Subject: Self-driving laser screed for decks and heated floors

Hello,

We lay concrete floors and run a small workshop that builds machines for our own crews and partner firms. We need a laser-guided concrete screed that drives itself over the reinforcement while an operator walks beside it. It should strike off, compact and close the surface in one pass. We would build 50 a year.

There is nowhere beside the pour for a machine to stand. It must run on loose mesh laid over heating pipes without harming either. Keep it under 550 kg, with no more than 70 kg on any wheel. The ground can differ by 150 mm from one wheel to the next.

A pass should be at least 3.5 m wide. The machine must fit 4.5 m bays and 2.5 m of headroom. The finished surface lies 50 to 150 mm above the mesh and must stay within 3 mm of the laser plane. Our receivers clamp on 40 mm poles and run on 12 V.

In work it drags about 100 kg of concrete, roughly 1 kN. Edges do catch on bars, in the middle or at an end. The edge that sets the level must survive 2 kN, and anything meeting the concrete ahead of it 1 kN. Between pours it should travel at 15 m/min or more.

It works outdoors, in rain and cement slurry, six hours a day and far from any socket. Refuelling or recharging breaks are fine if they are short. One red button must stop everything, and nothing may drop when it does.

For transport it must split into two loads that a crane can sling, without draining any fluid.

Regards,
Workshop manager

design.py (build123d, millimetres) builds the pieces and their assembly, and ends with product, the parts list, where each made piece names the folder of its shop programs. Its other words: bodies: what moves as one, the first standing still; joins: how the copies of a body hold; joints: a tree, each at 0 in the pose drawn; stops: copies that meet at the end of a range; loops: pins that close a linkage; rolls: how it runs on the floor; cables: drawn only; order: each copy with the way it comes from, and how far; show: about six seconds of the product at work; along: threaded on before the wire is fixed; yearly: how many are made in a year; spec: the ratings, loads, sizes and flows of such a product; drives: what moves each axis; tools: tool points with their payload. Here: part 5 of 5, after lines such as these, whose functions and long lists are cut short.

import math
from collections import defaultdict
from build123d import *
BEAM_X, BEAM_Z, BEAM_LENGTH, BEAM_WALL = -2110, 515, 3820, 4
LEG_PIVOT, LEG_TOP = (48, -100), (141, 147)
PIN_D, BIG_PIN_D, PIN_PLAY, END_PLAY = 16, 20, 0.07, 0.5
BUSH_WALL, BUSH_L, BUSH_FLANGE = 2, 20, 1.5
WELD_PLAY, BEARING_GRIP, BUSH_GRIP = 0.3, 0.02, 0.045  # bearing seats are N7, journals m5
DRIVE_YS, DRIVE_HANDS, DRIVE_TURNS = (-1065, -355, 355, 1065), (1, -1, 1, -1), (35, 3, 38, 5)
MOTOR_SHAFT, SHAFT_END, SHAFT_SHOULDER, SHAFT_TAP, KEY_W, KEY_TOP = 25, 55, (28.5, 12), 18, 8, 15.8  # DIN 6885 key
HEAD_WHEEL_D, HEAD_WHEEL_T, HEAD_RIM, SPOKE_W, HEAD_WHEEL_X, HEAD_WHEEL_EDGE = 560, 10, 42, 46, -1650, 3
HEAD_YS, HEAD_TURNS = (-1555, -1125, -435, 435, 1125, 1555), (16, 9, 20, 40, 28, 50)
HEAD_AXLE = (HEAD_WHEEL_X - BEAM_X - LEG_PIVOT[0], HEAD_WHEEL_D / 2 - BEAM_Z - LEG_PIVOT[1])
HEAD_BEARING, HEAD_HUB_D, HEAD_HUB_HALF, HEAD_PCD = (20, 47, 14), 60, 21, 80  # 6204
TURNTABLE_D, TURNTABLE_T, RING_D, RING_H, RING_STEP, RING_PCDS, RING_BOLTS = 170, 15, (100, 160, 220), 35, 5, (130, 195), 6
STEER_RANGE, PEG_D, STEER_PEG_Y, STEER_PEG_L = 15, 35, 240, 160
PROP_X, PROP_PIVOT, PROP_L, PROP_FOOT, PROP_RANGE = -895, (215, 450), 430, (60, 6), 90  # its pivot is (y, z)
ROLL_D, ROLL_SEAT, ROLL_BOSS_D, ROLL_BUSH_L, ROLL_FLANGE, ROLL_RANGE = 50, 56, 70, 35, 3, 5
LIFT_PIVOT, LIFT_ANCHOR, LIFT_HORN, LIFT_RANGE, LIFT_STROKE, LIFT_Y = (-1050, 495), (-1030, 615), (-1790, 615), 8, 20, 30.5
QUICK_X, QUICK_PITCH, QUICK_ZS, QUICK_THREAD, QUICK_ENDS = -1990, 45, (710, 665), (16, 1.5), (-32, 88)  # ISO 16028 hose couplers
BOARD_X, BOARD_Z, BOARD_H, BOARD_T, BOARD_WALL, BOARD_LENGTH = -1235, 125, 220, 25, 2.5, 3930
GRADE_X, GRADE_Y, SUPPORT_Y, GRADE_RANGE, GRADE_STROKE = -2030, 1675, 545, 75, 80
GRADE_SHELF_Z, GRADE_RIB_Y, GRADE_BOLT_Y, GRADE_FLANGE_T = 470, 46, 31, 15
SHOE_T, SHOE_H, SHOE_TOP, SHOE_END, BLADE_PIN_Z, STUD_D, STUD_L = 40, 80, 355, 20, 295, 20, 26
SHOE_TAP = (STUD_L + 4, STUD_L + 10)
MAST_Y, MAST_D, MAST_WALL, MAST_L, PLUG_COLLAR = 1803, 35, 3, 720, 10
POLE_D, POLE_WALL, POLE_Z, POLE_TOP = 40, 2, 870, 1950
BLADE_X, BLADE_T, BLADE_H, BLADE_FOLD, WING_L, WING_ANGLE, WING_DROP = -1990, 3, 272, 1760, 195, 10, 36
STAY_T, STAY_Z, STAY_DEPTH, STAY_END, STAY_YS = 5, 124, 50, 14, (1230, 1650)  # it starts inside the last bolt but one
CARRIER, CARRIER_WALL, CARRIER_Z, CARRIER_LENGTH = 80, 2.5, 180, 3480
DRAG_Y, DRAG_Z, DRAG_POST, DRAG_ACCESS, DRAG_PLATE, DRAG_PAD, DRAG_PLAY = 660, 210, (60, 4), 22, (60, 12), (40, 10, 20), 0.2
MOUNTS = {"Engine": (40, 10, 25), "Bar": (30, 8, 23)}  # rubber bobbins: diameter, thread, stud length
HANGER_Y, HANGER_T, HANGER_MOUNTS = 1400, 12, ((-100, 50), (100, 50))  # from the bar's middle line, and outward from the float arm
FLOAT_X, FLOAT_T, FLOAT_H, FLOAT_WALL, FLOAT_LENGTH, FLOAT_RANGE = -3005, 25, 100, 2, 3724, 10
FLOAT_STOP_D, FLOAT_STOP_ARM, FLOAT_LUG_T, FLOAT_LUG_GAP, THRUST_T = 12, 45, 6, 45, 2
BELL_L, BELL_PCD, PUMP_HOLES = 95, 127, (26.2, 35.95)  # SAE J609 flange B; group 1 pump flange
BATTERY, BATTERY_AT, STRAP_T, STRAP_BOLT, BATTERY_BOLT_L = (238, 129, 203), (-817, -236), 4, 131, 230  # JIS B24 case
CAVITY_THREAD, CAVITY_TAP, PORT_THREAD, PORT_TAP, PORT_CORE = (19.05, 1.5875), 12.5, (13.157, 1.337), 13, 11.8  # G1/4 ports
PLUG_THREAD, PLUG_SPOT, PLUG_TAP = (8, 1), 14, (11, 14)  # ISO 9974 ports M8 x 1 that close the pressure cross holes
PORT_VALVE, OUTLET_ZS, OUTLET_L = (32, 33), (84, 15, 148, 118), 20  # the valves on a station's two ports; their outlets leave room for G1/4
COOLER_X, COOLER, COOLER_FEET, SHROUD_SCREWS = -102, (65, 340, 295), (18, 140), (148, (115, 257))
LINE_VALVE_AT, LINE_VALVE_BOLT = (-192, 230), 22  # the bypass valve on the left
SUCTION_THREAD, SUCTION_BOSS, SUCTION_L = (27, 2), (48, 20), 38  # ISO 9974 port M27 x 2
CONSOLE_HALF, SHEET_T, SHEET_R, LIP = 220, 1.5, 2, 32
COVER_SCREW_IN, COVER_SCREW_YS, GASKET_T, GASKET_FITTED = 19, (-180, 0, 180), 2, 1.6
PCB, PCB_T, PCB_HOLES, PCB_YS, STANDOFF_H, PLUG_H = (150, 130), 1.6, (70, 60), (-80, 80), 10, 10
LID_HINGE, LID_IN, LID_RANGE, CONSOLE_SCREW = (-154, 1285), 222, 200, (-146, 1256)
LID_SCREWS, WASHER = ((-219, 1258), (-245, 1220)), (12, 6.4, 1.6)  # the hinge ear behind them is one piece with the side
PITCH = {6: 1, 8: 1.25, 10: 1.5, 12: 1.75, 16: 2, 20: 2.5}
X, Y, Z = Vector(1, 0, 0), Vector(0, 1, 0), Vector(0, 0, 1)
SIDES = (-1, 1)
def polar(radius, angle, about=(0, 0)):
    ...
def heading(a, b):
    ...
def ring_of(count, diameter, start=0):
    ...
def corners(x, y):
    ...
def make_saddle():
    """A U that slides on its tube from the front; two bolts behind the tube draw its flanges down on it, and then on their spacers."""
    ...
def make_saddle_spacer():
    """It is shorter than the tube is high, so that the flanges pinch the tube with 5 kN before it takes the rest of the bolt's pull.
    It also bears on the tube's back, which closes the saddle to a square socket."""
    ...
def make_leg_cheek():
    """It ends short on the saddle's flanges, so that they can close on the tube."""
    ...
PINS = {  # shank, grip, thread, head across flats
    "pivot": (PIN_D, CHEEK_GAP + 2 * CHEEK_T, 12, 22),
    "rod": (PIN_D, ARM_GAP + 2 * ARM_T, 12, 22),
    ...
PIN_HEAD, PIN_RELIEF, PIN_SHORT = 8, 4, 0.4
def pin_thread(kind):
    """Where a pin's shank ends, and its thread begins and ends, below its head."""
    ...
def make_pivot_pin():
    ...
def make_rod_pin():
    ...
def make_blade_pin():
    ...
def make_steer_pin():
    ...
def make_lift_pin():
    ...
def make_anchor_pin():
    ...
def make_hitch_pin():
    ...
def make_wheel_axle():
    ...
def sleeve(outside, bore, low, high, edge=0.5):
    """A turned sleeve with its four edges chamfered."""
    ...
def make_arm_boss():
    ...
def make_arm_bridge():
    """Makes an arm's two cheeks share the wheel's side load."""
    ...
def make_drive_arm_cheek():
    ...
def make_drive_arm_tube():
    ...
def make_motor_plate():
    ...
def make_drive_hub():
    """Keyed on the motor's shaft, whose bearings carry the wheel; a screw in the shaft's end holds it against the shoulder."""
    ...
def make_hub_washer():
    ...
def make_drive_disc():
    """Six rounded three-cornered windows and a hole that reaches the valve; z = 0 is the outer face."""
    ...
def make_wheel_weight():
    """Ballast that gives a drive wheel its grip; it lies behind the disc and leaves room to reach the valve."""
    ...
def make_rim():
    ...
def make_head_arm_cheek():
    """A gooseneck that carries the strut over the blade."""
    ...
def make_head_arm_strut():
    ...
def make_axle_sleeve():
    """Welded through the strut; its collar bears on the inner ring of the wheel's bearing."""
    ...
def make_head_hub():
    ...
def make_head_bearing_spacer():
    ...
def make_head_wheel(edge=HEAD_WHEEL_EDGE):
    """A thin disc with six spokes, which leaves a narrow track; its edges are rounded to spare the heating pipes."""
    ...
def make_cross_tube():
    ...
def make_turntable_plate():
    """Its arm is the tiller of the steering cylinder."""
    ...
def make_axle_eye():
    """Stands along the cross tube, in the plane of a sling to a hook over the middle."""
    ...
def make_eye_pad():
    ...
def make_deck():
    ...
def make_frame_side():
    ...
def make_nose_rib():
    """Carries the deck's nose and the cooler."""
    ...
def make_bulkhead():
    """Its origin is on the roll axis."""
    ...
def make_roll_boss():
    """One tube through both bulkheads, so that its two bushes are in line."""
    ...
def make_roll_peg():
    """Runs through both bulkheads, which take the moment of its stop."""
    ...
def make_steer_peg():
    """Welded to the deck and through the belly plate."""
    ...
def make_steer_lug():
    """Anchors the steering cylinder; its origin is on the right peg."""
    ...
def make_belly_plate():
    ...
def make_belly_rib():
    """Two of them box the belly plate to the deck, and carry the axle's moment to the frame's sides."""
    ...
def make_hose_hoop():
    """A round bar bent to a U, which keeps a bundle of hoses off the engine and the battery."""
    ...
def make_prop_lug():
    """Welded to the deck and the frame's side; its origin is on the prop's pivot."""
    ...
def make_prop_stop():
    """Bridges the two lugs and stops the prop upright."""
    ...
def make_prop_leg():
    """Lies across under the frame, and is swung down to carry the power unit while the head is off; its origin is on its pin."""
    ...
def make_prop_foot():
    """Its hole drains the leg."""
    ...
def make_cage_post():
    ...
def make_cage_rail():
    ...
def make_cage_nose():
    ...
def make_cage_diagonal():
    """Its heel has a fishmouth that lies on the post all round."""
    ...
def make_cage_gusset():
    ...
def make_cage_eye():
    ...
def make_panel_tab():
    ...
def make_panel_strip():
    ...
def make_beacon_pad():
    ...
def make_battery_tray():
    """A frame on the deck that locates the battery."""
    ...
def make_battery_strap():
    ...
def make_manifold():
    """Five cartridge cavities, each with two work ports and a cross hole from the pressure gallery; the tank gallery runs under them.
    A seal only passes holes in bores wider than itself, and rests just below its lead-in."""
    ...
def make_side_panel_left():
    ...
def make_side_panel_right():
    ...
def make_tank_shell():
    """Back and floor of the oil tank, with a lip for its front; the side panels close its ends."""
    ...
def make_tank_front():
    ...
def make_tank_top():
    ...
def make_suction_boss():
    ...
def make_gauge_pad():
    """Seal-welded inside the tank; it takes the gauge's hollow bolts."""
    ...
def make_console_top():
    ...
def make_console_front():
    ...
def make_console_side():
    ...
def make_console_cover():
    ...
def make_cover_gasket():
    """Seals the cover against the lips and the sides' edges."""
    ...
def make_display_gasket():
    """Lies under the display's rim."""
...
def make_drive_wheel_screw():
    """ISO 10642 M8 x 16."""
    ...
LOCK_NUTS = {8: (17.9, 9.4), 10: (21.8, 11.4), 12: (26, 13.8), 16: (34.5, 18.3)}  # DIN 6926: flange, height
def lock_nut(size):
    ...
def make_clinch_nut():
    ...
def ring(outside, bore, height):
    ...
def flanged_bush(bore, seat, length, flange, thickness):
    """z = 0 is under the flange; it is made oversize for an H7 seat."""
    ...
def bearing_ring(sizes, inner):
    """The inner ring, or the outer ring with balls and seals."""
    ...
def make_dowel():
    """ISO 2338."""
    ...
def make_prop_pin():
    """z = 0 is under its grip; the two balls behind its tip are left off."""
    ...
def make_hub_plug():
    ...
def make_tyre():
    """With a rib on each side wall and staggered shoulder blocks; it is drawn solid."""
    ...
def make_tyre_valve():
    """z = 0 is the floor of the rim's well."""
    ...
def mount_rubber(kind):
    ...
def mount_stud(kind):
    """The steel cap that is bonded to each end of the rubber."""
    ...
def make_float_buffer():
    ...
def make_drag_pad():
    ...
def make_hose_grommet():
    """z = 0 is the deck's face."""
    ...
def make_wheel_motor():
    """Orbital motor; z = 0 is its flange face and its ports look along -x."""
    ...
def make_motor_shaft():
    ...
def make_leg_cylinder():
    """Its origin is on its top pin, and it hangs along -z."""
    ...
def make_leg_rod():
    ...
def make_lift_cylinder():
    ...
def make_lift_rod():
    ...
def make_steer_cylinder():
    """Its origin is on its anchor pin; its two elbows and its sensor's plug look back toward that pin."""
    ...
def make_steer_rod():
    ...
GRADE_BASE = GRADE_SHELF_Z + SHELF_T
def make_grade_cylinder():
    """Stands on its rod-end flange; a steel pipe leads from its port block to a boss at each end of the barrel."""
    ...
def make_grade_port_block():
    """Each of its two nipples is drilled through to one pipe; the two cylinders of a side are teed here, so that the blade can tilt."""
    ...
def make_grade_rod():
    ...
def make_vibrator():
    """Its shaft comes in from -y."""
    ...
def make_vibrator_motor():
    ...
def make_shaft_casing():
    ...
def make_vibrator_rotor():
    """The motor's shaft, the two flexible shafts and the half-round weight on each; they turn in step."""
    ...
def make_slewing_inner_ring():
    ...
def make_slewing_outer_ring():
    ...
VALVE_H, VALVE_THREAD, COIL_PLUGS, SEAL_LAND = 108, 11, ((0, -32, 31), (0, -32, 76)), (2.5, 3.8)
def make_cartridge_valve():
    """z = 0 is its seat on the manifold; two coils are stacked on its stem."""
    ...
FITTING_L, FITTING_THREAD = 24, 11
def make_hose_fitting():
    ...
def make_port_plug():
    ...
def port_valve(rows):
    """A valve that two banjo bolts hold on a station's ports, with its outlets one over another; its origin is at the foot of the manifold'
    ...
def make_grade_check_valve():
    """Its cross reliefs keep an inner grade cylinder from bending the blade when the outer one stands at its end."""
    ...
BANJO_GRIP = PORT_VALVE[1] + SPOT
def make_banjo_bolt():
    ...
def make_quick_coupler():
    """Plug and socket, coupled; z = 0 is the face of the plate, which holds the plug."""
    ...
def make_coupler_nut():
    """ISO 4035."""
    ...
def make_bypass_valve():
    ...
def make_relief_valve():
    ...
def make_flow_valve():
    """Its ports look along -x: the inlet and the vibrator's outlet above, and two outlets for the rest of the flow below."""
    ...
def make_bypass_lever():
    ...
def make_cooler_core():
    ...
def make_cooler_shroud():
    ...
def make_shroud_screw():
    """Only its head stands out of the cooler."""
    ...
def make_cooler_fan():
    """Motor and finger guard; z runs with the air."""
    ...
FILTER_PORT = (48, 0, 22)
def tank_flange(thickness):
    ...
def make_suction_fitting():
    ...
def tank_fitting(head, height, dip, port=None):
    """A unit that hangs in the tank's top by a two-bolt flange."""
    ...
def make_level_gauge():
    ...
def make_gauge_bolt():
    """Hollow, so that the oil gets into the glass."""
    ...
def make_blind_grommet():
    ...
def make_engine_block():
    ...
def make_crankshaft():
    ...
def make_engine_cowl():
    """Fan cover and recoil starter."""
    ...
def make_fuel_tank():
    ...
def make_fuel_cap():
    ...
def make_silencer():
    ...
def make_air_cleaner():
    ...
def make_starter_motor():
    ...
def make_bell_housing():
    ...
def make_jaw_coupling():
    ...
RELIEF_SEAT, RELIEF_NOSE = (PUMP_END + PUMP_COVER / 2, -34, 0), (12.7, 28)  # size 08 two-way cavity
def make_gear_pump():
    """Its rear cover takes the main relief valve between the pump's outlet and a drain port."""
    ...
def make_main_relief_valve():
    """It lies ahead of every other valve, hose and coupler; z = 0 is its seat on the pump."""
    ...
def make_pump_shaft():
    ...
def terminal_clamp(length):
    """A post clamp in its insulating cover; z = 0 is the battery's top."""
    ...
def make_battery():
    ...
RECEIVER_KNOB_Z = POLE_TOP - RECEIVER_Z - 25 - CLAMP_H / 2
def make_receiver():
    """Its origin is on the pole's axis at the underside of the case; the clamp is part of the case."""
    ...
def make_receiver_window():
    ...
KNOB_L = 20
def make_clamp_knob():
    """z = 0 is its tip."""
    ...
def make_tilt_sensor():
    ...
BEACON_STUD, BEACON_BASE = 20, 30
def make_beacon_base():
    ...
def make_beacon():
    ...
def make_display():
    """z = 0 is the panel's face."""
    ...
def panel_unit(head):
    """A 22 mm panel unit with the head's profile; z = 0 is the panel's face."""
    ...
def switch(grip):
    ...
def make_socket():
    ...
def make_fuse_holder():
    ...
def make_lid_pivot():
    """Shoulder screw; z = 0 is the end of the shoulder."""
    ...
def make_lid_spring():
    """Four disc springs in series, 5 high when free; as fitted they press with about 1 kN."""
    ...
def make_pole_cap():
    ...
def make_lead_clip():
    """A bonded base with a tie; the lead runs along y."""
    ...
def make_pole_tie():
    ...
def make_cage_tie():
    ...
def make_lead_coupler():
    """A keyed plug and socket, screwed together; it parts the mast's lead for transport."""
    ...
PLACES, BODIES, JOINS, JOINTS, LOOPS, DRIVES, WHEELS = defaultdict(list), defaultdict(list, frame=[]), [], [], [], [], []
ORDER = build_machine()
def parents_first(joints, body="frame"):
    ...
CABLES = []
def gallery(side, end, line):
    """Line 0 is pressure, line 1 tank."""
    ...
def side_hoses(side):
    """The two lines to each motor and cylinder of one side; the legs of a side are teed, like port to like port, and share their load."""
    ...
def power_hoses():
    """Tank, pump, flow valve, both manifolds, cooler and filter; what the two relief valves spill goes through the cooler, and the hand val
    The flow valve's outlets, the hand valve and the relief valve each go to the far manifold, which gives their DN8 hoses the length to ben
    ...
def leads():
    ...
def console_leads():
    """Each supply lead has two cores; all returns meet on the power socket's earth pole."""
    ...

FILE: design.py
# Supply rails
#   12 V, 30 A: 45 Ah battery, through the terminal fuse and the power socket to the key; the earth comes from the engine block. The starter has
#   its own 16 mm2 cable, and the engine's charging coil feeds its 18 A in at the starter's stud.
#   12 V valves, 15 A fuse: from the key through the stop button's break contact, to both driver boards and the display controller's two outputs.
#   12 V fan, 7.5 A fuse: from the key through the stop button's second break contact to the left front socket; the fan takes 4 A.
#   12 V control, 5 A fuse: from the key to the display controller, and to the right front socket for sensors and beacon; they take 2 A.
#   5 V, 0.1 A: a regulator on each driver board, for its controller and CAN transceiver.
#   Engine loom, at the left front socket: start wire from the key, and the ignition's kill wire, which the key at off or the stop button's make
#   contact earths; the loom ends at one point on the block
#   Oil, 130 bar, 21.5 l/min: gear pump on the crankshaft. The flow valve gives the vibrator 3.6 l/min first, and the rest to both manifolds:
#   wheels 9.3, grade cylinders 7.7, steering 0.8; legs and lift are set between passes. All of it comes back through cooler and filter.
#   The relief valve holds the pressure that the controller asks for; without current it is open, and the pump runs unloaded.
#   The main relief valve on the pump opens at 140 bar and drains to the cooler, whatever is shut or uncoupled behind it.
#   Where two hoses or leads leave one port they share a tee or a splitter; hoses that turn at a port have swept ends
# Drives: each valve has two coils of 12 V 1 A, on protected low-side outputs of its side's driver board, by a two-core lead from the rear socket.
#   Valve 1 head legs, 2 grade and support cylinder, 3 head lift (left) or steering (right), 4 drive legs, 5 wheel motors through a flow divider.
#   A board reads the current of each coil in its feed and regulates it; current in a coil that should be off opens the rail switch within 10 ms.
#   The display controller's outputs work the flow valve (left rear socket) and the relief valve (right).
#   Without current the check valves hold every cylinder, and the wheel valves are shut.
#   Valve 2's cross reliefs lie between it and its checks: they limit lowering to 40 bar and raising to 100 bar, and the checks still hold the blade.
# Sensors: receivers, the outer grade cylinders' stroke sensors and the inclinometer share one CAN cable with 12 V, from the right front socket
#   to the display controller; the steering cylinder's stroke sensor is a branch of it.
for hand in SIDES:
    side_hoses(hand)
power_hoses()
leads()
console_leads()


def made(material, finish, **more):
    return {"material": material, "finish": finish, **more}


def unit(name, finish, material, grams, threads=None):
    return {"bought": name, "finish": finish, "material": material, "grams": grams, **({"threads": threads} if threads else {})}


def thread(male, diameter, pitch, start, end):
    return {"male": male, "d": diameter, "pitch": pitch, "from": list(start), "to": list(end)}


def mount_threads(kind):
    diameter, size, length = MOUNTS[kind]
    return [thread(True, size, PITCH[size], (0, 0, 0), (0, 0, -length))]


def fuse(amps):
    return unit(f"panel fuse holder 22 mm, IP67, with 10 x 38 fuse {amps} A", "black plastic", "PA6", 40, [thread(True, 22, 1.5, (0, 0, 0), (0, 0, -14))])


def cartridge(centre):
    return unit(f"proportional 4/3 cartridge valve size 08, {centre}, two coils 12 V 1 A", "black plastic", "steel", 450, [thread(True, *CAVITY_THREAD, (0, 0, 0), (0, 0, -VALVE_THREAD))])


def pin_threads(kind):
    size, (end, first, tip) = PINS[kind][2], pin_thread(kind)
    return [thread(True, size, PITCH[size], (0, 0, -first), (0, 0, -tip))]


S235, S355, C45, CRMO, STAINLESS, ACETAL = "mild steel S235", "structural steel S355", "steel C45", "alloy steel 42CrMo4", "stainless steel 304", "acetal (POM)"
A5052, A6061, A6063 = "aluminium 5052-H32", "aluminium 6061-T6", "aluminium 6063-T6"

WHITE, BLACK, SLATE, UMBER, CEMENT = "white paint", "black paint", "#4a535c paint", "#4f463c paint", "#c9bfb0 paint"
ZINC, STEEL, BARE, MILL = "zinc steel", "stainless steel", "anodised aluminium", "aluminium"
ENGINE = "petrol engine 270 cm3, 6.3 kW at 3600 rpm, with starter and 12 V 18 A charging coil"
PUMP = "gear pump group 1, 6.5 cm3, 210 bar, with a relief valve cavity and drain port at the rear"
WHEEL_MOTOR = "orbital hydraulic motor 200 cm3, 370 N m at 130 bar, SAE A flange, with low-speed valving"
LEG_CYLINDER = "hydraulic cylinder, bore 32, rod 16, stroke 52, 130 bar"
LIFT_CYLINDER = "hydraulic cylinder, bore 50, rod 25, stroke 40, 130 bar, with a 25 mm eye on the barrel and a 20 mm eye on the rod"
STEER_CYLINDER = "hydraulic cylinder, bore 32, rod 16, stroke 104, 130 bar, with forked ends and position sensor"
GRADE_CYLINDER = "hydraulic cylinder, bore 32, rod 25, stroke 160, 130 bar, with long gland, piped port block and position sensor"
VIBRATOR = "hydraulic vibrator set: 1.2 cm3 gear motor, two flexible shafts and two eccentrics of 0.7 kN at 3000 rpm"
SLEWING_RING = "sealed four-point slewing ring bearing 100 x 220 x 40"
COOLER_UNIT = "oil cooler with fan 12 V 48 W"
BYPASS_VALVE = "ball valve G1/4 with lever, 130 bar"
ENGINE_MOUNT = "rubber bobbin mount 40 x 30, 55 Shore, with two M10 studs"
BAR_MOUNT = "rubber bobbin mount 30 x 30, 40 Shore, with two M8 studs"  # soft enough to ring well under the vibrator's 50 Hz
BEACON = "LED beacon 12 V 6 W with M10 stud"
LASER_RECEIVER = "laser receiver 360 degrees, CAN, 12 V 3 W, with mast clamp"

PIECES = {
    "Saddle": made(A6061, BLACK),
    "Saddle spacer": made(A6061, MILL),
    "Leg cheek": made(A5052, BLACK),
    "Pivot pin": made(C45, ZINC, threads=pin_threads("pivot")),
    "Rod pin": made(C45, ZINC, threads=pin_threads("rod")),
    "Blade pin": made(C45, ZINC, threads=pin_threads("blade")),
    "Steer pin": made(C45, ZINC, threads=pin_threads("steer")),
    "Lift pin": made(CRMO, ZINC, threads=pin_threads("lift")),
    "Anchor pin": made(CRMO, ZINC, threads=pin_threads("anchor")),
    "Hitch pin": made(CRMO, ZINC, threads=pin_threads("hitch")),
    "Wheel axle": made(C45, ZINC, threads=pin_threads("axle")),
    "Arm boss": made(S355, BLACK),
    "Arm bridge": made(S355, BLACK),
    "Drive arm cheek": made(S355, BLACK),
    "Drive arm tube": made(S355, BLACK),
    "Motor plate": made(S355, BLACK),
    "Drive hub": made(C45, ZINC),
    "Hub washer": made(S355, ZINC),
    "Drive disc": made(A6061, CEMENT),
    "Rim": made(A6063, CEMENT),
    "Wheel weight": made(S235, CEMENT),
    "Head arm cheek": made(S355, BLACK),
    "Head arm strut": made(S355, BLACK),
    "Axle sleeve": made(S355, BLACK),
    "Head hub": made(A6061, BARE),
    "Head bearing spacer": made(C45, ZINC),
    "Head wheel": made(A5052, CEMENT),
    "Cross tube": made(A6061, WHITE),
    "Turntable plate": made(A6061, WHITE),
    "Axle eye": made(A6061, WHITE),
    "Eye pad": made(A6061, WHITE),
    "Deck": made(S235, WHITE),
    "Frame side": made(S235, WHITE),
    "Nose rib": made(S235, WHITE),
    "Bulkhead": made(S235, WHITE),
    "Roll boss": made(S355, WHITE),
    "Roll peg": made(S355, WHITE),
    "Steer peg": made(S355, WHITE),
    "Steer lug": made(S355, WHITE),
    "Belly plate": made(S355, WHITE),
    "Belly rib": made(S235, WHITE),
    "Hose hoop": made(S235, WHITE),
    "Prop lug": made(S235, WHITE),
    "Prop stop": made(S235, WHITE),
    "Prop leg": made(A6063, BLACK),
    "Prop foot": made(A5052, BLACK),
    "Cage post": made(S235, WHITE),
    "Cage rail": made(S235, WHITE),
    "Cage nose": made(S235, WHITE),
    "Cage diagonal": made(S235, WHITE),
    "Cage gusset": made(S235, WHITE),
    "Cage eye": made(S235, WHITE),
    "Panel tab": made(S235, WHITE),
    "Panel strip": made(S235, WHITE),
    "Beacon pad": made(S235, WHITE),
    "Battery tray": made(S235, WHITE),
    "Battery strap": made(S235, BLACK),
    "Manifold": made(A6061, BARE),
    "Side panel left": made(A5052, MILL),
    "Side panel right": made(A5052, MILL),
    "Tank shell": made(A5052, MILL),
    "Tank front": made(A5052, MILL),
    "Tank top": made(A5052, MILL),
    "Suction boss": made(A6061, MILL),
    "Gauge pad": made(A6061, MILL),
    "Console top": made(STAINLESS, STEEL),
    "Console front": made(STAINLESS, STEEL),
    "Console side": made(STAINLESS, STEEL),
    "Console cover": made(STAINLESS, STEEL),
    "Cover gasket": made("rubber CR", "black rubber"),
    "Display gasket": made("rubber CR", "black rubber"),
    "Console spacer": made(A6061, MILL),
    "Driver board": made("FR4", "green"),
    "Lid skin": made(A5052, MILL),
    "Lid side left": made(A5052, MILL),
    "Lid side right": made(A5052, MILL),
    "Flap lug": made(STAINLESS, STEEL),
    "Splash flap": made("rubber NBR", "black rubber"),
    "Yoke plate": made(S355, WHITE),
    "Yoke cheek": made(S355, WHITE),
    "Roll shaft": made(S355, WHITE),
    "Roll retainer": made(C45, ZINC),
    "Central arm": made(A6061, SLATE),
    "Arm collar": made(A6061, SLATE),
    "Lift boss": made(A6061, SLATE),
    "Head beam": made(A6061, WHITE),
    "Beam eye": made(A6061, WHITE),
    "Head stub": made(A6061, WHITE),
    "Stub ramp": made(A6061, WHITE),
    "Coupler plate": made(A6061, WHITE),
    "Drag post": made(A6061, WHITE),
    "Head web": made(A6061, WHITE),
    "Sensor pad": made(A6061, WHITE),
    "Lift horn": made(A6061, WHITE),
    "Board strut": made(A6061, WHITE),
    "Strut web": made(A6061, WHITE),
    "Board foot": made(A6061, WHITE),
    "Board shelf": made(A6061, UMBER),
    "Board rib": made(A6061, UMBER),
    "Board lug": made(A6061, UMBER),
    "Tall board": made(A6063, UMBER),
    "Board cap": made(A5052, UMBER),
    "Grade shelf": made(A5052, BLACK),
    "Grade rib": made(A5052, BLACK),
    "Mast shoe": made(A6061, BARE, threads=[thread(False, STUD_D, PITCH[STUD_D], (0, y, 0), (0, y, -SHOE_TAP[0])) for y in (0, MAST_Y - GRADE_Y)]),
    "Support shoe": made(A6061, BARE),
    "Mast plug": made(STAINLESS, STEEL, threads=[thread(True, STUD_D, PITCH[STUD_D], (0, 0, -PIN_RELIEF), (0, 0, -STUD_L))]),
    "Mast": made(STAINLESS, STEEL),
    "Receiver pole": made(A6063, BARE),
    "Mast collar": made(A6061, BLACK),
    "Mast guide": made(A6061, BARE),
    "Mast bush": made(ACETAL, "white plastic"),
    "Blade left": made(STAINLESS, UMBER),
    "Blade right": made(STAINLESS, UMBER),
    "Wing stay": made(STAINLESS, UMBER),
    "Blade beam": made(A6061, CEMENT),
    "Crush sleeve": made(A6061, CEMENT),
    "Lug pad": made(A6061, CEMENT),
    "Blade lug": made(A6061, CEMENT),
    "Slotted lug": made(A6061, CEMENT),
    "Drag plate": made(A6061, CEMENT),
    "Bar hanger": made(A6061, CEMENT),
    "Float lug": made(A6061, CEMENT),
    "Float stop": made(A6061, CEMENT),
    "Vibrating bar": made(A6063, CEMENT),
    "Bar cap": made(A5052, CEMENT),
    "Mount pad": made(A6061, CEMENT),
    "Bar stirrup": made(S355, CEMENT),
    "Vibrator pad": made(A6061, CEMENT),
    "Float arm": made(A6063, CEMENT),
    "Float bracket": made(A6061, CEMENT),
    "Float": made(A6063, CEMENT),
    "Float cap": made(A5052, CEMENT),
    "Saddle bolt": {"bought": "ISO4017 M10x130"},
    "Saddle dowel": {"bought": "ISO2338 10x12"},
    "Guide bolt": {"bought": "ISO4017 M10x140"},
    "Plate bolt": {"bought": "ISO4017 M10x30"},
    "Hub screw, thread lock": {"bought": "ISO4017 M6x20"},
    "Cylinder screw, thread lock": {"bought": "ISO4017 M10x20"},
    "Strut screw, thread lock": {"bought": "ISO4017 M10x16"},
    "Retainer bolt, thread lock": {"bought": "ISO4017 M16x35"},
    "Motor bolt": {"bought": "ISO4762 M12x40", "finish": ZINC},
    "Ring screw, thread lock": {"bought": "ISO4762 M8x40", "finish": ZINC},
    "Flange screw, thread lock": {"bought": "ISO4762 M8x20", "finish": ZINC},
    "Deck screw, thread lock": {"bought": "ISO4762 M8x16", "finish": ZINC},
    "Console screw, thread lock": {"bought": "ISO4762 M6x35", "finish": "blackened steel"},
    "Panel screw, nylon patch": {"bought": "ISO7380 M6x12", "finish": ZINC},
    "Long panel screw, nylon patch": {"bought": "ISO7380 M6x16", "finish": ZINC},
    "Blade bolt": {"bought": "ISO4017 M8x100"},
    "Board screw, thread lock": {"bought": "ISO7045 M3x6"},
    "Drive wheel screw, thread lock": {"bought": "ISO10642 M8x16", "finish": ZINC},
    "Clinch nut": {"bought": "CLINCH M6"},
    "Washer": {"bought": "ISO7089 M6"},
    "Standoff": {"bought": "STANDOFF M3x10"},
    "Coupler nut, thread lock": {"bought": "ISO4035 M16x1.5"},
    "Lock nut M8": unit("DIN 6926 M8 flange nut with nylon insert", ZINC, "steel", 7, [thread(False, 8, PITCH[8], (0, 0, 0), (0, 0, LOCK_NUTS[8][1]))]),
    "Lock nut M10": unit("DIN 6926 M10 flange nut with nylon insert", ZINC, "steel", 12, [thread(False, 10, PITCH[10], (0, 0, 0), (0, 0, LOCK_NUTS[10][1]))]),
    "Lock nut M12": unit("DIN 6926 M12 flange nut with nylon insert", ZINC, "steel", 21, [thread(False, 12, PITCH[12], (0, 0, 0), (0, 0, LOCK_NUTS[12][1]))]),
    "Lock nut M16": unit("DIN 6926 M16 flange nut with nylon insert", ZINC, "steel", 46, [thread(False, 16, PITCH[16], (0, 0, 0), (0, 0, LOCK_NUTS[16][1]))]),
    "Arm bush": unit("flanged composite plain bush 16 x 20 x 20", "dark grey plastic", "PA6-GF30", 5),
    "Lift bush": unit("flanged sintered bronze bush 20 x 24 x 20", "bronze", "bronze", 26),
    "Roll bush": unit("flanged sintered bronze bush 50 x 56 x 35", "bronze", "bronze", 160),
    "Steer bush": unit("sintered bronze bush 16 x 20 x 15", "bronze", "bronze", 12),
    "Thrust washer": unit("thrust washer 16 x 30 x 2", "dark grey plastic", "PA6-GF30", 1),
    "Prop pin": unit("self-locking ball lock pin 10 x 65, with lanyard", STEEL, "stainless steel", 60),
    "Head bearing inner ring": unit("ball bearing 6204-2RS 20 x 47 x 14", "steel", "steel", 36),
    "Head bearing outer ring": unit("ball bearing 6204-2RS 20 x 47 x 14", "steel", "steel", 70),
    "Panel seal": unit("flat sealing washer 22 x 30 x 2", "black rubber", "rubber CR", 1),
    "Hub plug": unit("rubber bore plug 36", "#cfc5b8 rubber", "rubber NBR", 8),
    "Tyre": unit("tubeless tyre 2.25-17, non-marking, 3 bar, with puncture sealant", "#c4b8aa rubber", "rubber NR", 2600),
    "Tyre valve": unit("snap-in tyre valve TR412", "black rubber", "rubber EPDM", 8),
    "Engine mount": unit(ENGINE_MOUNT, "black rubber", "rubber NR", 38),
    "Engine mount stud": unit(ENGINE_MOUNT, ZINC, "steel", 35, mount_threads("Engine")),
    "Bar mount": unit(BAR_MOUNT, "black rubber", "rubber NR", 20),
    "Bar mount stud": unit(BAR_MOUNT, ZINC, "steel", 20, mount_threads("Bar")),
    "Float buffer": unit("rubber buffer 28 x 15 with M8 stud", "black rubber", "rubber NR", 20, [thread(True, 8, 1.25, (0, 0, 0), (0, 0, -HANGER_T))]),
    "Drag pad": unit("polyethylene slide pad 40 x 10 with M8 stud", "white plastic", "HDPE", 25, [thread(True, 8, 1.25, (0, 0, 0), (0, 0, -DRAG_PAD[2]))]),
    "Hose grommet": unit("open grommet 46 for 3 mm sheet", "black rubber", "rubber NBR", 8),
    "Wheel motor": unit(WHEEL_MOTOR, "#3c3c3a paint", "cast iron", 5700),
    "Motor shaft": unit(WHEEL_MOTOR, "steel", "steel", 700, [thread(False, 8, 1.25, (0, 0, -SHAFT_END), (0, 0, SHAFT_TAP - SHAFT_END))]),
    "Leg cylinder": unit(LEG_CYLINDER, WHITE, "steel", 950),
    "Leg rod": unit(LEG_CYLINDER, "chrome", "steel", 400),
    "Lift cylinder": unit(LIFT_CYLINDER, WHITE, "steel", 3050),
    "Lift rod": unit(LIFT_CYLINDER, "chrome", "steel", 2400),
    "Steer cylinder": unit(STEER_CYLINDER, WHITE, "steel", 1300),
    "Steer rod": unit(STEER_CYLINDER, "chrome", "steel", 550),
    "Grade cylinder": unit(GRADE_CYLINDER, WHITE, "steel", 1350, [thread(False, 10, 1.5, (0, a * GRADE_BOLT_Y, 0), (0, a * GRADE_BOLT_Y, GRADE_FLANGE_T)) for a in SIDES]),
    "Grade port block": unit(GRADE_CYLINDER, BLACK, "aluminium", 480),
    "Grade rod": unit(GRADE_CYLINDER, "chrome", "steel", 1100, [thread(True, STUD_D, PITCH[STUD_D], (0, 0, SHOE_TOP - GRADE_BASE), (0, 0, SHOE_TOP - GRADE_BASE - STUD_L))]),
    "Vibrator motor": unit(VIBRATOR, BLACK, "aluminium", 1200),
    "Shaft casing": unit(VIBRATOR, "black plastic", "steel", 500),
    "Vibrator": unit(VIBRATOR, BLACK, "aluminium", 1300),
    "Vibrator rotor": unit(VIBRATOR, "steel", "steel", 2300),
    "Slewing inner ring": unit(SLEWING_RING, "steel", "steel", 2900),
    "Slewing outer ring": unit(SLEWING_RING, "steel", "steel", 4100, [thread(False, 8, 1.25, (x, y, RING_H + RING_STEP), (x, y, RING_H + RING_STEP - 22)) for x, y in ring_of(RING_BOLTS, RING_PCDS[1], 30)]),
    "Cartridge valve": cartridge("work ports to tank in centre"),
    "Wheel valve": cartridge("closed centre"),
    "Check valve": unit("dual pilot-operated check valve for two G1/4 banjo bolts, 210 bar, with captive seals", "aluminium", "aluminium", 310),
    "Grade check valve": unit("dual pilot-operated check valve 4.5:1 with cross reliefs, piston side 40 bar, rod side 100 bar, for two G1/4 banjo bolts, with captive seals", "aluminium", "aluminium", 360),
    "Flow divider": unit("flow divider and combiner 50:50, 1 to 6 l/min, for two G1/4 banjo bolts, 210 bar, with captive seals", "aluminium", "aluminium", 520),
    "Banjo bolt": unit("banjo bolt G1/4 x 45 with captive seal", ZINC, "steel", 45, [thread(True, *PORT_THREAD, (0, 0, -BANJO_GRIP + 4), (0, 0, -BANJO_GRIP - FITTING_THREAD))]),
    "Quick coupler": unit("flat-face quick coupler ISO 16028 size 6.3, bulkhead plug with socket", ZINC, "steel", 230, [thread(True, *QUICK_THREAD, (0, 0, 0), (0, 0, -18))]),
    "Flow valve": unit("priority flow valve 3.6 of 25 l/min, pressure compensated, 210 bar, with solenoid 12 V 1 A", ZINC, "aluminium", 950, [thread(False, 8, 1.25, (0, a * LINE_VALVE_BOLT, 0), (0, a * LINE_VALVE_BOLT, 22)) for a in SIDES]),
    "Hose fitting": unit("straight hose adaptor G1/4 with captive seal", ZINC, "steel", 32, [thread(True, *PORT_THREAD, (0, 0, 0), (0, 0, -FITTING_THREAD))]),
    "Port plug": unit("sealing plug M8 x 1, ISO 9974-4, with captive seal, 400 bar", ZINC, "steel", 6, [thread(True, *PLUG_THREAD, (0, 0, 0), (0, 0, -PLUG_THREAD[0]))]),
    "Bypass valve": unit(BYPASS_VALVE, ZINC, "steel", 800, [thread(False, 8, 1.25, (a * LINE_VALVE_BOLT, 0, 0), (a * LINE_VALVE_BOLT, 0, 22)) for a in SIDES]),
    "Relief valve": unit("proportional relief valve, 130 bar at most, 30 l/min, coil 12 V 1 A, open without current", ZINC, "steel", 1150, [thread(False, 8, 1.25, (a * LINE_VALVE_BOLT, 0, 0), (a * LINE_VALVE_BOLT, 0, 22)) for a in SIDES]),
    "Bypass lever": unit(BYPASS_VALVE, "#1f6b4f plastic", "steel", 90),
    "Cooler core": unit(COOLER_UNIT, "aluminium", "aluminium", 3000, [thread(False, 8, 1.25, (x, y, 0), (x, y, 22)) for x, y in corners(*COOLER_FEET)]),
    "Cooler shroud": unit(COOLER_UNIT, "#1c55a8 paint", "steel", 1100),
    "Shroud screw": unit(COOLER_UNIT, ZINC, "steel", 5),
    "Cooler fan": unit(COOLER_UNIT, "black plastic", "PA6-GF30", 1100),
    "Filler cap": unit("filler breather with strainer", "#b5352c plastic", "PA6", 160),
    "Return filter": unit("tank-top return filter, 20 micron", BLACK, "aluminium", 450),
    "Tank gasket": unit("flange gasket for tank-top units, 2 mm", "black rubber", "rubber NBR", 7),
    "Gauge seal": unit("flat sealing washer 10 x 16 x 2", "black rubber", "rubber NBR", 1),
    "Gauge bolt": unit("banjo bolt M10 x 30, nylon patch", "blackened steel", "steel", 24, [thread(True, 10, 1.5, (0, 0, -14), (0, 0, -30))]),
    "Suction fitting": unit("straight hose adaptor M27 x 2 with captive seal", ZINC, "steel", 135, [thread(True, *SUCTION_THREAD, (0, 0, 0), (0, 0, -16))]),
    "Level gauge": unit("oil level gauge, 76 mm centres", "black plastic", "PA6", 90),
    "Blind grommet": unit("blind grommet 16", "black rubber", "rubber NBR", 3),
    "Engine block": unit(ENGINE, "aluminium", "aluminium", 17500, [thread(False, 8, 1.25, (0, y, z), (-18, y, z)) for y, z in ring_of(4, BELL_PCD, 45)]),
    "Crankshaft": unit(ENGINE, "steel", "steel", 2500),
    "Engine cowl": unit(ENGINE, "#c2302c paint", "steel", 2200),
    "Fuel tank": unit(ENGINE, "#eee5c8 paint", "steel", 1900),
    "Fuel cap": unit(ENGINE, "chrome", "steel", 120),
    "Silencer": unit(ENGINE, BLACK, "steel", 2100),
    "Air cleaner": unit(ENGINE, "black plastic", "PP", 600),
    "Starter motor": unit(ENGINE, ZINC, "steel", 1900),
    "Bell housing": unit("bell housing, SAE J609 B to group 1", "aluminium", "aluminium", 850, [thread(False, 6, 1, (BELL_L, y, z), (BELL_L - 14, y, z)) for y, z in corners(*PUMP_HOLES)]),
    "Jaw coupling": unit("keyed jaw coupling 25 / 12", "aluminium", "aluminium", 350),
    "Gear pump": unit(PUMP, "aluminium", "aluminium", 1560, [thread(False, *CAVITY_THREAD, RELIEF_SEAT, Vector(RELIEF_SEAT) + Y * (CAVITY_TAP + 2))]),
    "Pump shaft": unit(PUMP, "steel", "steel", 170),
    "Main relief valve": unit("direct-acting relief cartridge size 08, 25 l/min, set to 140 bar", ZINC, "steel", 160, [thread(True, *CAVITY_THREAD, (0, 0, 0), (0, 0, -VALVE_THREAD))]),
    "Battery bolt": unit(f"battery hold-down bolt M8 x {BATTERY_BOLT_L}", ZINC, "steel", 92, [thread(True, 8, 1.25, (0, 0, 60 - BATTERY_BOLT_L), (0, 0, -BATTERY_BOLT_L))]),
    "Battery": unit("lead-acid battery 12 V 45 Ah", "black plastic", "PP", 11500),
    "Terminal fuse": unit("covered battery clamp with a starter stud and a 30 A fuse", "black plastic", "brass", 120),
    "Earth clamp": unit("covered battery clamp", "black plastic", "brass", 70),
    "Receiver": unit(LASER_RECEIVER, "#f0a010 paint", "aluminium", 1700, [thread(False, 8, 1.25, (POLE_D / 2, 0, RECEIVER_KNOB_Z), (30, 0, RECEIVER_KNOB_Z))]),
    "Receiver window": unit(LASER_RECEIVER, "#a5141c plastic", "PC", 60),
    "Clamp knob": unit("star knob screw M8 x 20", "black plastic", "steel", 22, [thread(True, 8, 1.25, (0, 0, KNOB_L), (0, 0, 0))]),
    "Tilt sensor": unit("two-axis inclinometer with gyro, CAN, 12 V 0.5 W", "white plastic", "PBT-GF30", 150),
    "Beacon": unit(BEACON, "#d84a48 plastic", "PC", 110),
    "Beacon base": unit(BEACON, BLACK, "steel", 150, [thread(True, 10, 1.5, (0, 0, 0), (0, 0, -BEACON_STUD))]),
    "Display controller": unit("7 inch display controller, CAN, 12 V 6 W, two protected 2 A outputs with their own supply pin, IP67", "black plastic", "PC", 750),
    "Selector switch": unit("three-position selector switch 22 mm, IP67", "black plastic", "PA6", 40, [thread(True, 22, 1.5, (0, 0, 0), (0, 0, -14))]),
    "Key switch": unit("ignition key switch 22 mm, 12 V 30 A", "chrome", "zinc", 70, [thread(True, 22, 1.5, (0, 0, 0), (0, 0, -14))]),
    "Joystick": unit("two-axis Hall joystick 22 mm, IP67", "black rubber", "PA6", 110, [thread(True, 22, 1.5, (0, 0, 0), (0, 0, -14))]),
    "Stop button": unit("latching emergency stop button 22 mm, two break contacts and one make contact, 20 A", "#d0202a plastic", "PA6", 60, [thread(True, 22, 1.5, (0, 0, 0), (0, 0, -14))]),
    "Harness socket": unit("keyed 24-pole panel socket M22, IP67", "black plastic", "PA6", 35, [thread(True, 22, 1.5, (0, 0, 0), (0, 0, -14))]),
    "Power socket": unit("keyed two-pole panel socket M22, 40 A, IP67", "black plastic", "PA6", 40, [thread(True, 22, 1.5, (0, 0, 0), (0, 0, -14))]),
    "Valve fuse": fuse(15),
    "Fan fuse": fuse(7.5),
    "Control fuse": fuse(5),
    "Ring nut": unit("ring nut M22 x 1.5", "black plastic", "PA6", 3, [thread(False, 22, 1.5, (0, 0, 0), (0, 0, 6))]),
    "Lid washer": unit("fibre friction washer 8 x 28 x 2", "brown plastic", "bakelite", 2),
    "Lid spring": unit("stack of four disc springs DIN 2093 A 16, free height 5", STEEL, "stainless spring steel 301", 4),
    "Lid pivot": unit("ISO 7379 shoulder screw 8 x 8, M6, nylon patch", STEEL, "stainless steel", 10, [thread(True, 6, 1, (0, 0, 0), (0, 0, -8))]),
    "Lead coupler": unit("in-line plug and socket, 5-pole, keyed, IP67", "#e6dcc0 plastic", "PA6", 45),
    "Cage tie": unit("cable tie 4.8 x 200", "black plastic", "PA6", 1),
    "Pole cap": unit("rubber tube plug 40 x 2", "grey rubber", "rubber EPDM", 10),
    "Lead clip": unit("bonded cable tie base 28 x 28", "white plastic", "PA6", 3),
    "Pole tie": unit("cable tie 4.8 x 200", "black plastic", "PA6", 1),
}
for piece, entry in PIECES.items():
    if "bought" not in entry:
        entry["folder"] = piece.lower().replace(" ", "_")

if __name__ == "__main__":
    every = lambda piece, shape: [place * shape for place in PLACES[piece]]
    assembly = Compound(children=[
        *every("Saddle", make_saddle()),  # Saddle
        *every("Saddle spacer", make_saddle_spacer()),  # Saddle spacer
        *every("Leg cheek", make_leg_cheek()),  # Leg cheek
        *every("Pivot pin", make_pivot_pin()),  # Pivot pin
        *every("Rod pin", make_rod_pin()),  # Rod pin
        *every("Blade pin", make_blade_pin()),  # Blade pin
        *every("Steer pin", make_steer_pin()),  # Steer pin
        *every("Lift pin", make_lift_pin()),  # Lift pin
        *every("Anchor pin", make_anchor_pin()),  # Anchor pin
        *every("Hitch pin", make_hitch_pin()),  # Hitch pin
        *every("Wheel axle", make_wheel_axle()),  # Wheel axle
        *every("Arm boss", make_arm_boss()),  # Arm boss
        *every("Arm bridge", make_arm_bridge()),  # Arm bridge
        *every("Drive arm cheek", make_drive_arm_cheek()),  # Drive arm cheek
        *every("Drive arm tube", make_drive_arm_tube()),  # Drive arm tube
        *every("Motor plate", make_motor_plate()),  # Motor plate
        *every("Drive hub", make_drive_hub()),  # Drive hub
        *every("Hub washer", make_hub_washer()),  # Hub washer
        *every("Drive disc", make_drive_disc()),  # Drive disc
        *every("Rim", make_rim()),  # Rim
        *every("Wheel weight", make_wheel_weight()),  # Wheel weight
        *every("Head arm cheek", make_head_arm_cheek()),  # Head arm cheek
        *every("Head arm strut", make_head_arm_strut()),  # Head arm strut
        *every("Axle sleeve", make_axle_sleeve()),  # Axle sleeve
        *every("Head hub", make_head_hub()),  # Head hub
        *every("Head bearing spacer", make_head_bearing_spacer()),  # Head bearing spacer
        *every("Head wheel", make_head_wheel()),  # Head wheel
        *every("Cross tube", make_cross_tube()),  # Cross tube
        *every("Turntable plate", make_turntable_plate()),  # Turntable plate
        *every("Axle eye", make_axle_eye()),  # Axle eye
        *every("Eye pad", make_eye_pad()),  # Eye pad
        *every("Deck", make_deck()),  # Deck
        *every("Frame side", make_frame_side()),  # Frame side
        *every("Nose rib", make_nose_rib()),  # Nose rib
        *every("Bulkhead", make_bulkhead()),  # Bulkhead
        *every("Roll boss", make_roll_boss()),  # Roll boss
        *every("Roll peg", make_roll_peg()),  # Roll peg
        *every("Steer peg", make_steer_peg()),  # Steer peg
        *every("Steer lug", make_steer_lug()),  # Steer lug
        *every("Belly plate", make_belly_plate()),  # Belly plate
        *every("Belly rib", make_belly_rib()),  # Belly rib
        *every("Hose hoop", make_hose_hoop()),  # Hose hoop
        *every("Prop lug", make_prop_lug()),  # Prop lug
        *every("Prop stop", make_prop_stop()),  # Prop stop
        *every("Prop leg", make_prop_leg()),  # Prop leg
        *every("Prop foot", make_prop_foot()),  # Prop foot
        *every("Cage post", make_cage_post()),  # Cage post
        *every("Cage rail", make_cage_rail()),  # Cage rail
        *every("Cage nose", make_cage_nose()),  # Cage nose
        *every("Cage diagonal", make_cage_diagonal()),  # Cage diagonal
        *every("Cage gusset", make_cage_gusset()),  # Cage gusset
        *every("Cage eye", make_cage_eye()),  # Cage eye
        *every("Panel tab", make_panel_tab()),  # Panel tab
        *every("Panel strip", make_panel_strip()),  # Panel strip
        *every("Beacon pad", make_beacon_pad()),  # Beacon pad
        *every("Battery tray", make_battery_tray()),  # Battery tray
        *every("Battery strap", make_battery_strap()),  # Battery strap
        *every("Manifold", make_manifold()),  # Manifold
        *every("Side panel left", make_side_panel_left()),  # Side panel left
        *every("Side panel right", make_side_panel_right()),  # Side panel right
        *every("Tank shell", make_tank_shell()),  # Tank shell
        *every("Tank front", make_tank_front()),  # Tank front
        *every("Tank top", make_tank_top()),  # Tank top
        *every("Suction boss", make_suction_boss()),  # Suction boss
        *every("Gauge pad", make_gauge_pad()),  # Gauge pad
        *every("Console top", make_console_top()),  # Console top
        *every("Console front", make_console_front()),  # Console front
        *every("Console side", make_console_side()),  # Console side
        *every("Console cover", make_console_cover()),  # Console cover
        *every("Cover gasket", make_cover_gasket()),  # Cover gasket
        *every("Display gasket", make_display_gasket()),  # Display gasket
        *every("Console spacer", make_console_spacer()),  # Console spacer
        *every("Driver board", make_driver_board()),  # Driver board
        *every("Lid skin", make_lid_skin()),  # Lid skin
        *every("Lid side left", make_lid_side_left()),  # Lid side left
        *every("Lid side right", make_lid_side_right()),  # Lid side right
        *every("Flap lug", make_flap_lug()),  # Flap lug
        *every("Splash flap", make_splash_flap()),  # Splash flap
        *every("Yoke plate", make_yoke_plate()),  # Yoke plate
        *every("Yoke cheek", make_yoke_cheek()),  # Yoke cheek
        *every("Roll shaft", make_roll_shaft()),  # Roll shaft
        *every("Roll retainer", make_roll_retainer()),  # Roll retainer
        *every("Central arm", make_central_arm()),  # Central arm
        *every("Arm collar", make_arm_collar()),  # Arm collar
        *every("Lift boss", make_lift_boss()),  # Lift boss
        *every("Head beam", make_head_beam()),  # Head beam
        *every("Beam eye", make_beam_eye()),  # Beam eye
        *every("Head stub", make_head_stub()),  # Head stub
        *every("Stub ramp", make_stub_ramp()),  # Stub ramp
        *every("Coupler plate", make_coupler_plate()),  # Coupler plate
        *every("Drag post", make_drag_post()),  # Drag post
        *every("Head web", make_head_web()),  # Head web
        *every("Sensor pad", make_sensor_pad()),  # Sensor pad
        *every("Lift horn", make_lift_horn()),  # Lift horn
        *every("Board strut", make_board_strut()),  # Board strut
        *every("Strut web", make_strut_web()),  # Strut web
        *every("Board foot", make_board_foot()),  # Board foot
        *every("Board shelf", make_board_shelf()),  # Board shelf
        *every("Board rib", make_board_rib()),  # Board rib
        *every("Board lug", make_board_lug()),  # Board lug
        *every("Tall board", make_tall_board()),  # Tall board
        *every("Board cap", make_board_cap()),  # Board cap
        *every("Grade shelf", make_grade_shelf()),  # Grade shelf
        *every("Grade rib", make_grade_rib()),  # Grade rib
        *every("Mast shoe", make_mast_shoe()),  # Mast shoe
        *every("Support shoe", make_support_shoe()),  # Support shoe
        *every("Mast plug", make_mast_plug()),  # Mast plug
        *every("Mast", make_mast()),  # Mast
        *every("Receiver pole", make_receiver_pole()),  # Receiver pole
        *every("Mast collar", make_mast_collar()),  # Mast collar
        *every("Mast guide", make_mast_guide()),  # Mast guide
        *every("Mast bush", make_mast_bush()),  # Mast bush
        *every("Blade left", make_blade_left()),  # Blade left
        *every("Blade right", make_blade_right()),  # Blade right
        *every("Wing stay", make_wing_stay()),  # Wing stay
        *every("Blade beam", make_blade_beam()),  # Blade beam
        *every("Crush sleeve", make_crush_sleeve()),  # Crush sleeve
        *every("Lug pad", make_lug_pad()),  # Lug pad
        *every("Blade lug", make_blade_lug()),  # Blade lug
        *every("Slotted lug", make_slotted_lug()),  # Slotted lug
        *every("Drag plate", make_drag_plate()),  # Drag plate
        *every("Bar hanger", make_bar_hanger()),  # Bar hanger
        *every("Float lug", make_float_lug()),  # Float lug
        *every("Float stop", make_float_stop()),  # Float stop
        *every("Vibrating bar", make_vibrating_bar()),  # Vibrating bar
        *every("Bar cap", make_bar_cap()),  # Bar cap
        *every("Mount pad", make_mount_pad()),  # Mount pad
        *every("Bar stirrup", make_bar_stirrup()),  # Bar stirrup
        *every("Vibrator pad", make_vibrator_pad()),  # Vibrator pad
        *every("Float arm", make_float_arm()),  # Float arm
        *every("Float bracket", make_float_bracket()),  # Float bracket
        *every("Float", make_float()),  # Float
        *every("Float cap", make_float_cap()),  # Float cap
        *every("Saddle bolt", hex_bolt(10, 130)),  # Saddle bolt
        *every("Saddle dowel", make_dowel()),  # Saddle dowel
        *every("Guide bolt", hex_bolt(10, 140)),  # Guide bolt
        *every("Plate bolt", hex_bolt(10, 30)),  # Plate bolt
        *every("Hub screw, thread lock", hex_bolt(6, 20)),  # Hub screw, thread lock
        *every("Cylinder screw, thread lock", hex_bolt(10, 20)),  # Cylinder screw, thread lock
        *every("Strut screw, thread lock", hex_bolt(10, 16)),  # Strut screw, thread lock
        *every("Retainer bolt, thread lock", hex_bolt(16, 35)),  # Retainer bolt, thread lock
        *every("Motor bolt", cap_screw(12, 40)),  # Motor bolt
        *every("Ring screw, thread lock", cap_screw(8, 40)),  # Ring screw, thread lock
        *every("Flange screw, thread lock", cap_screw(8, 20)),  # Flange screw, thread lock
        *every("Deck screw, thread lock", cap_screw(8, 16)),  # Deck screw, thread lock
        *every("Console screw, thread lock", cap_screw(6, 35)),  # Console screw, thread lock
        *every("Panel screw, nylon patch", button_screw(6, 12)),  # Panel screw, nylon patch
        *every("Long panel screw, nylon patch", button_screw(6, 16)),  # Long panel screw, nylon patch
        *every("Blade bolt", hex_bolt(8, 100)),  # Blade bolt
        *every("Board screw, thread lock", button_screw(3, 6)),  # Board screw, thread lock

        *every("Drive wheel screw, thread lock", make_drive_wheel_screw()),  # Drive wheel screw, thread lock
        *every("Clinch nut", make_clinch_nut()),  # Clinch nut
        *every("Washer", ring(*WASHER)),  # Washer
        *every("Standoff", ring(4.2, 3, STANDOFF_H)),  # Standoff
        *every("Coupler nut, thread lock", make_coupler_nut()),  # Coupler nut, thread lock
        *every("Lock nut M8", lock_nut(8)),  # Lock nut M8
        *every("Lock nut M10", lock_nut(10)),  # Lock nut M10
        *every("Lock nut M12", lock_nut(12)),  # Lock nut M12
        *every("Lock nut M16", lock_nut(16)),  # Lock nut M16
        *every("Arm bush", flanged_bush(PIN_D, PIN_D + 2 * BUSH_WALL, BUSH_L, 27, BUSH_FLANGE)),  # Arm bush
        *every("Lift bush", flanged_bush(BIG_PIN_D, BIG_PIN_D + 2 * BUSH_WALL, BUSH_L, 32, BUSH_FLANGE)),  # Lift bush
        *every("Roll bush", flanged_bush(ROLL_D, ROLL_SEAT, ROLL_BUSH_L, 68, ROLL_FLANGE)),  # Roll bush
        *every("Steer bush", sleeve(PIN_D + 2 * BUSH_WALL + BUSH_GRIP, PIN_D, -TURNTABLE_T / 2, TURNTABLE_T / 2, 0.3)),  # Steer bush
        *every("Thrust washer", ring(30, PIN_D + 0.2, THRUST_T)),  # Thrust washer
        *every("Prop pin", make_prop_pin()),  # Prop pin
        *every("Head bearing inner ring", bearing_ring(HEAD_BEARING, True)),  # Head bearing inner ring
        *every("Head bearing outer ring", bearing_ring(HEAD_BEARING, False)),  # Head bearing outer ring
        *every("Panel seal", ring(30, 22, GASKET_T)),  # Panel seal
        *every("Hub plug", make_hub_plug()),  # Hub plug
        *every("Tyre", make_tyre()),  # Tyre
        *every("Tyre valve", make_tyre_valve()),  # Tyre valve
        *every("Engine mount", mount_rubber("Engine")),  # Engine mount
        *every("Engine mount stud", mount_stud("Engine")),  # Engine mount stud
        *every("Bar mount", mount_rubber("Bar")),  # Bar mount
        *every("Bar mount stud", mount_stud("Bar")),  # Bar mount stud
        *every("Float buffer", make_float_buffer()),  # Float buffer
        *every("Drag pad", make_drag_pad()),  # Drag pad
        *every("Hose grommet", make_hose_grommet()),  # Hose grommet
        *every("Wheel motor", make_wheel_motor()),  # Wheel motor
        *every("Motor shaft", make_motor_shaft()),  # Motor shaft
        *every("Leg cylinder", make_leg_cylinder()),  # Leg cylinder
        *every("Leg rod", make_leg_rod()),  # Leg rod
        *every("Lift cylinder", make_lift_cylinder()),  # Lift cylinder
        *every("Lift rod", make_lift_rod()),  # Lift rod
        *every("Steer cylinder", make_steer_cylinder()),  # Steer cylinder
        *every("Steer rod", make_steer_rod()),  # Steer rod
        *every("Grade cylinder", make_grade_cylinder()),  # Grade cylinder
        *every("Grade port block", make_grade_port_block()),  # Grade port block
        *every("Grade rod", make_grade_rod()),  # Grade rod
        *every("Vibrator", make_vibrator()),  # Vibrator
        *every("Vibrator motor", make_vibrator_motor()),  # Vibrator motor
        *every("Shaft casing", make_shaft_casing()),  # Shaft casing
        *every("Vibrator rotor", make_vibrator_rotor()),  # Vibrator rotor
        *every("Slewing inner ring", make_slewing_inner_ring()),  # Slewing inner ring
        *every("Slewing outer ring", make_slewing_outer_ring()),  # Slewing outer ring
        *every("Cartridge valve", make_cartridge_valve()),  # Cartridge valve
        *every("Wheel valve", make_cartridge_valve()),  # Wheel valve
        *every("Check valve", port_valve(OUTLET_ZS[:2])),  # Check valve
        *every("Grade check valve", make_grade_check_valve()),  # Grade check valve
        *every("Flow divider", port_valve(OUTLET_ZS)),  # Flow divider
        *every("Banjo bolt", make_banjo_bolt()),  # Banjo bolt
        *every("Quick coupler", make_quick_coupler()),  # Quick coupler
        *every("Flow valve", make_flow_valve()),  # Flow valve
        *every("Hose fitting", make_hose_fitting()),  # Hose fitting
        *every("Port plug", make_port_plug()),  # Port plug
        *every("Bypass valve", make_bypass_valve()),  # Bypass valve
        *every("Relief valve", make_relief_valve()),  # Relief valve
        *every("Bypass lever", make_bypass_lever()),  # Bypass lever
        *every("Cooler core", make_cooler_core()),  # Cooler core
        *every("Cooler shroud", make_cooler_shroud()),  # Cooler shroud
        *every("Shroud screw", make_shroud_screw()),  # Shroud screw
        *every("Cooler fan", make_cooler_fan()),  # Cooler fan
        *every("Filler cap", tank_fitting(70, 44, 80)),  # Filler cap
        *every("Return filter", tank_fitting(66, 40, 140, FILTER_PORT)),  # Return filter
        *every("Tank gasket", tank_flange(GASKET_T)),  # Tank gasket
        *every("Gauge seal", ring(16, 10, GASKET_T)),  # Gauge seal
        *every("Gauge bolt", make_gauge_bolt()),  # Gauge bolt
        *every("Suction fitting", make_suction_fitting()),  # Suction fitting
        *every("Level gauge", make_level_gauge()),  # Level gauge
        *every("Blind grommet", make_blind_grommet()),  # Blind grommet
        *every("Engine block", make_engine_block()),  # Engine block
        *every("Crankshaft", make_crankshaft()),  # Crankshaft
        *every("Engine cowl", make_engine_cowl()),  # Engine cowl
        *every("Fuel tank", make_fuel_tank()),  # Fuel tank
        *every("Fuel cap", make_fuel_cap()),  # Fuel cap
        *every("Silencer", make_silencer()),  # Silencer
        *every("Air cleaner", make_air_cleaner()),  # Air cleaner
        *every("Starter motor", make_starter_motor()),  # Starter motor
        *every("Bell housing", make_bell_housing()),  # Bell housing
        *every("Jaw coupling", make_jaw_coupling()),  # Jaw coupling
        *every("Gear pump", make_gear_pump()),  # Gear pump
        *every("Pump shaft", make_pump_shaft()),  # Pump shaft
        *every("Main relief valve", make_main_relief_valve()),  # Main relief valve
        *every("Battery bolt", hex_bolt(8, BATTERY_BOLT_L)),  # Battery bolt
        *every("Battery", make_battery()),  # Battery
        *every("Terminal fuse", terminal_clamp(44)),  # Terminal fuse
        *every("Earth clamp", terminal_clamp(32)),  # Earth clamp
        *every("Receiver", make_receiver()),  # Receiver
        *every("Receiver window", make_receiver_window()),  # Receiver window
        *every("Clamp knob", make_clamp_knob()),  # Clamp knob
        *every("Tilt sensor", make_tilt_sensor()),  # Tilt sensor
        *every("Beacon", make_beacon()),  # Beacon
        *every("Beacon base", make_beacon_base()),  # Beacon base
        *every("Display controller", make_display()),  # Display controller
        *every("Selector switch", switch(7)),  # Selector switch
        *every("Key switch", switch(3)),  # Key switch
        *every("Joystick", panel_unit([(44, 0.5), (40, 10), (14, 32), (14, 44), (28, 50, 5), (28, 74, 9), (0, 74)])),  # Joystick
        *every("Stop button", panel_unit([(30, 10), (22, 12), (22, 22), (42, 24), (42, 38, 8), (0, 38)])),  # Stop button
        *every("Harness socket", make_socket()),  # Harness socket
        *every("Power socket", make_socket()),  # Power socket
        *every("Valve fuse", make_fuse_holder()),  # Valve fuse
        *every("Fan fuse", make_fuse_holder()),  # Fan fuse
        *every("Control fuse", make_fuse_holder()),  # Control fuse
        *every("Ring nut", ring(29, 22, 6)),  # Ring nut
        *every("Lid washer", ring(28, 8.2, LID_IN - CONSOLE_HALF)),  # Lid washer
        *every("Lid spring", make_lid_spring()),  # Lid spring
        *every("Lid pivot", make_lid_pivot()),  # Lid pivot
        *every("Lead coupler", make_lead_coupler()),  # Lead coupler
        *every("Cage tie", make_cage_tie()),  # Cage tie
        *every("Pole cap", make_pole_cap()),  # Pole cap
        *every("Lead clip", make_lead_clip()),  # Lead clip
        *every("Pole tie", make_pole_tie()),  # Pole tie
    ])

LEG_SIDES = {f"{kind} {k} leg": y > 0 for kind, ys in (("drive", DRIVE_YS), ("head", HEAD_YS)) for k, y in enumerate(ys, 1)}
stepping = lambda left, right: {name: (left, right)[side] for name, side in LEG_SIDES.items()}


def on_wheels(lift, roll):
    """The machine can't hold its head in the air: the angles at which the head's legs keep their wheels down."""
    pivot = (BEAM_X + LEG_PIVOT[0], BEAM_Z + LEG_PIVOT[1])
    height = polar(math.dist(LIFT_PIVOT, pivot), heading(LIFT_PIVOT, pivot) - lift, LIFT_PIVOT)[1] - HEAD_WHEEL_D / 2 - 3
    droop = lambda y: math.degrees(math.asin((height + y * math.tan(math.radians(roll))) / math.hypot(*HEAD_AXLE)))
    return {"head lift": lift, "head roll": roll, **{f"head {k} leg": round(droop(y) + heading((0, 0), HEAD_AXLE) - lift, 1) for k, y in enumerate(HEAD_YS, 1)}}


product = {
    "name": "Laser-guided concrete screed robot",
    "yearly": 50,
    "pieces": PIECES,
    "bodies": dict(BODIES),
    "joins": JOINS,
    "joints": parents_first(JOINTS),
    "loops": LOOPS,
    "stops": [{"joint": "steer", "at": -STEER_RANGE, "between": ["Cross tube-1", "Steer peg-2"]},
              {"joint": "steer", "at": STEER_RANGE, "between": ["Cross tube-1", "Steer peg-1"]},
              *[{"joint": "head roll", "at": a * ROLL_RANGE, "between": ["Yoke plate-1", "Roll peg-1"]} for a in SIDES],
              {"joint": "float", "at": 0, "between": ["Float arm-1", "Float buffer-1"]},
              {"joint": "float", "at": FLOAT_RANGE, "between": ["Float arm-1", "Float stop-1"]},
              {"joint": "prop", "at": PROP_RANGE, "between": ["Prop leg-1", "Prop stop-1"]},
              {"joint": "lid", "at": 0, "between": ["Lid skin-1", "Console front-1"]}],
    "drives": DRIVES,
    "tools": [{"on": "Blade beam-1", "at": [BLADE_X, 0, CARRIER_Z], "payload_kg": 100}],
    "rolls": {"along": [1, 0, 0], "wheels": WHEELS},
    "cables": CABLES,
    "order": ORDER,
    "show": [{"move": {**on_wheels(4.5, 1), "grade left": 60, "grade right": 60, "steer": 9}, "seconds": 1.2},
             {"move": {"head lift": 0, "head roll": 0, "grade left": -40, "grade right": -40, "steer": 0, **stepping(0, 0)}, "seconds": 1.2},
             {"move": {"roll": 400, "head roll": 0, "grade left": -15, "grade right": -55, **stepping(-9, 0), "vibrator": 1080, "engine": 1080}, "seconds": 1.2, "steady": True},
             {"move": {"roll": 800, "head roll": 0, "grade left": -45, "grade right": -20, **stepping(0, -9), "vibrator": 2160, "engine": 2160}, "seconds": 1.2, "steady": True},
             {"move": {"roll": 1200, "head roll": 0, "grade left": 0, "grade right": 0, **stepping(0, 0), "vibrator": 3240, "engine": 3240}, "seconds": 1.2, "steady": True}],
    "spec": {"grams": 460000, "volts": 12, "use": "vehicle, outdoor, wet",
             "loads": [{"on": "Blade beam-1", "newtons": 2000, "way": [-1, 0, 0], "at": [BLADE_X, 0, CARRIER_Z]},
                       {"on": "Blade right-1", "newtons": 2000, "way": [-1, 0, 0], "at": [BLADE_X + WING_TIP[0], WING_TIP[1], STAY_Z]},
                       *[{"on": "Tall board-1", "newtons": 1000, "way": [-1, 0, 0], "at": [BOARD_X, y, BOARD_Z + BOARD_H / 2]} for y in (BOARD_LENGTH / 2, 0)],
                       {"in": "Manifold-1", "bar": 130}],
             "flows": [{"of": "oil", "bar": 130, "bore": 6, **{mouth: list(gallery(-1, end, 0)[1] - X * end * 3) for mouth, end in zip(("in", "out"), SIDES)}}]},
}
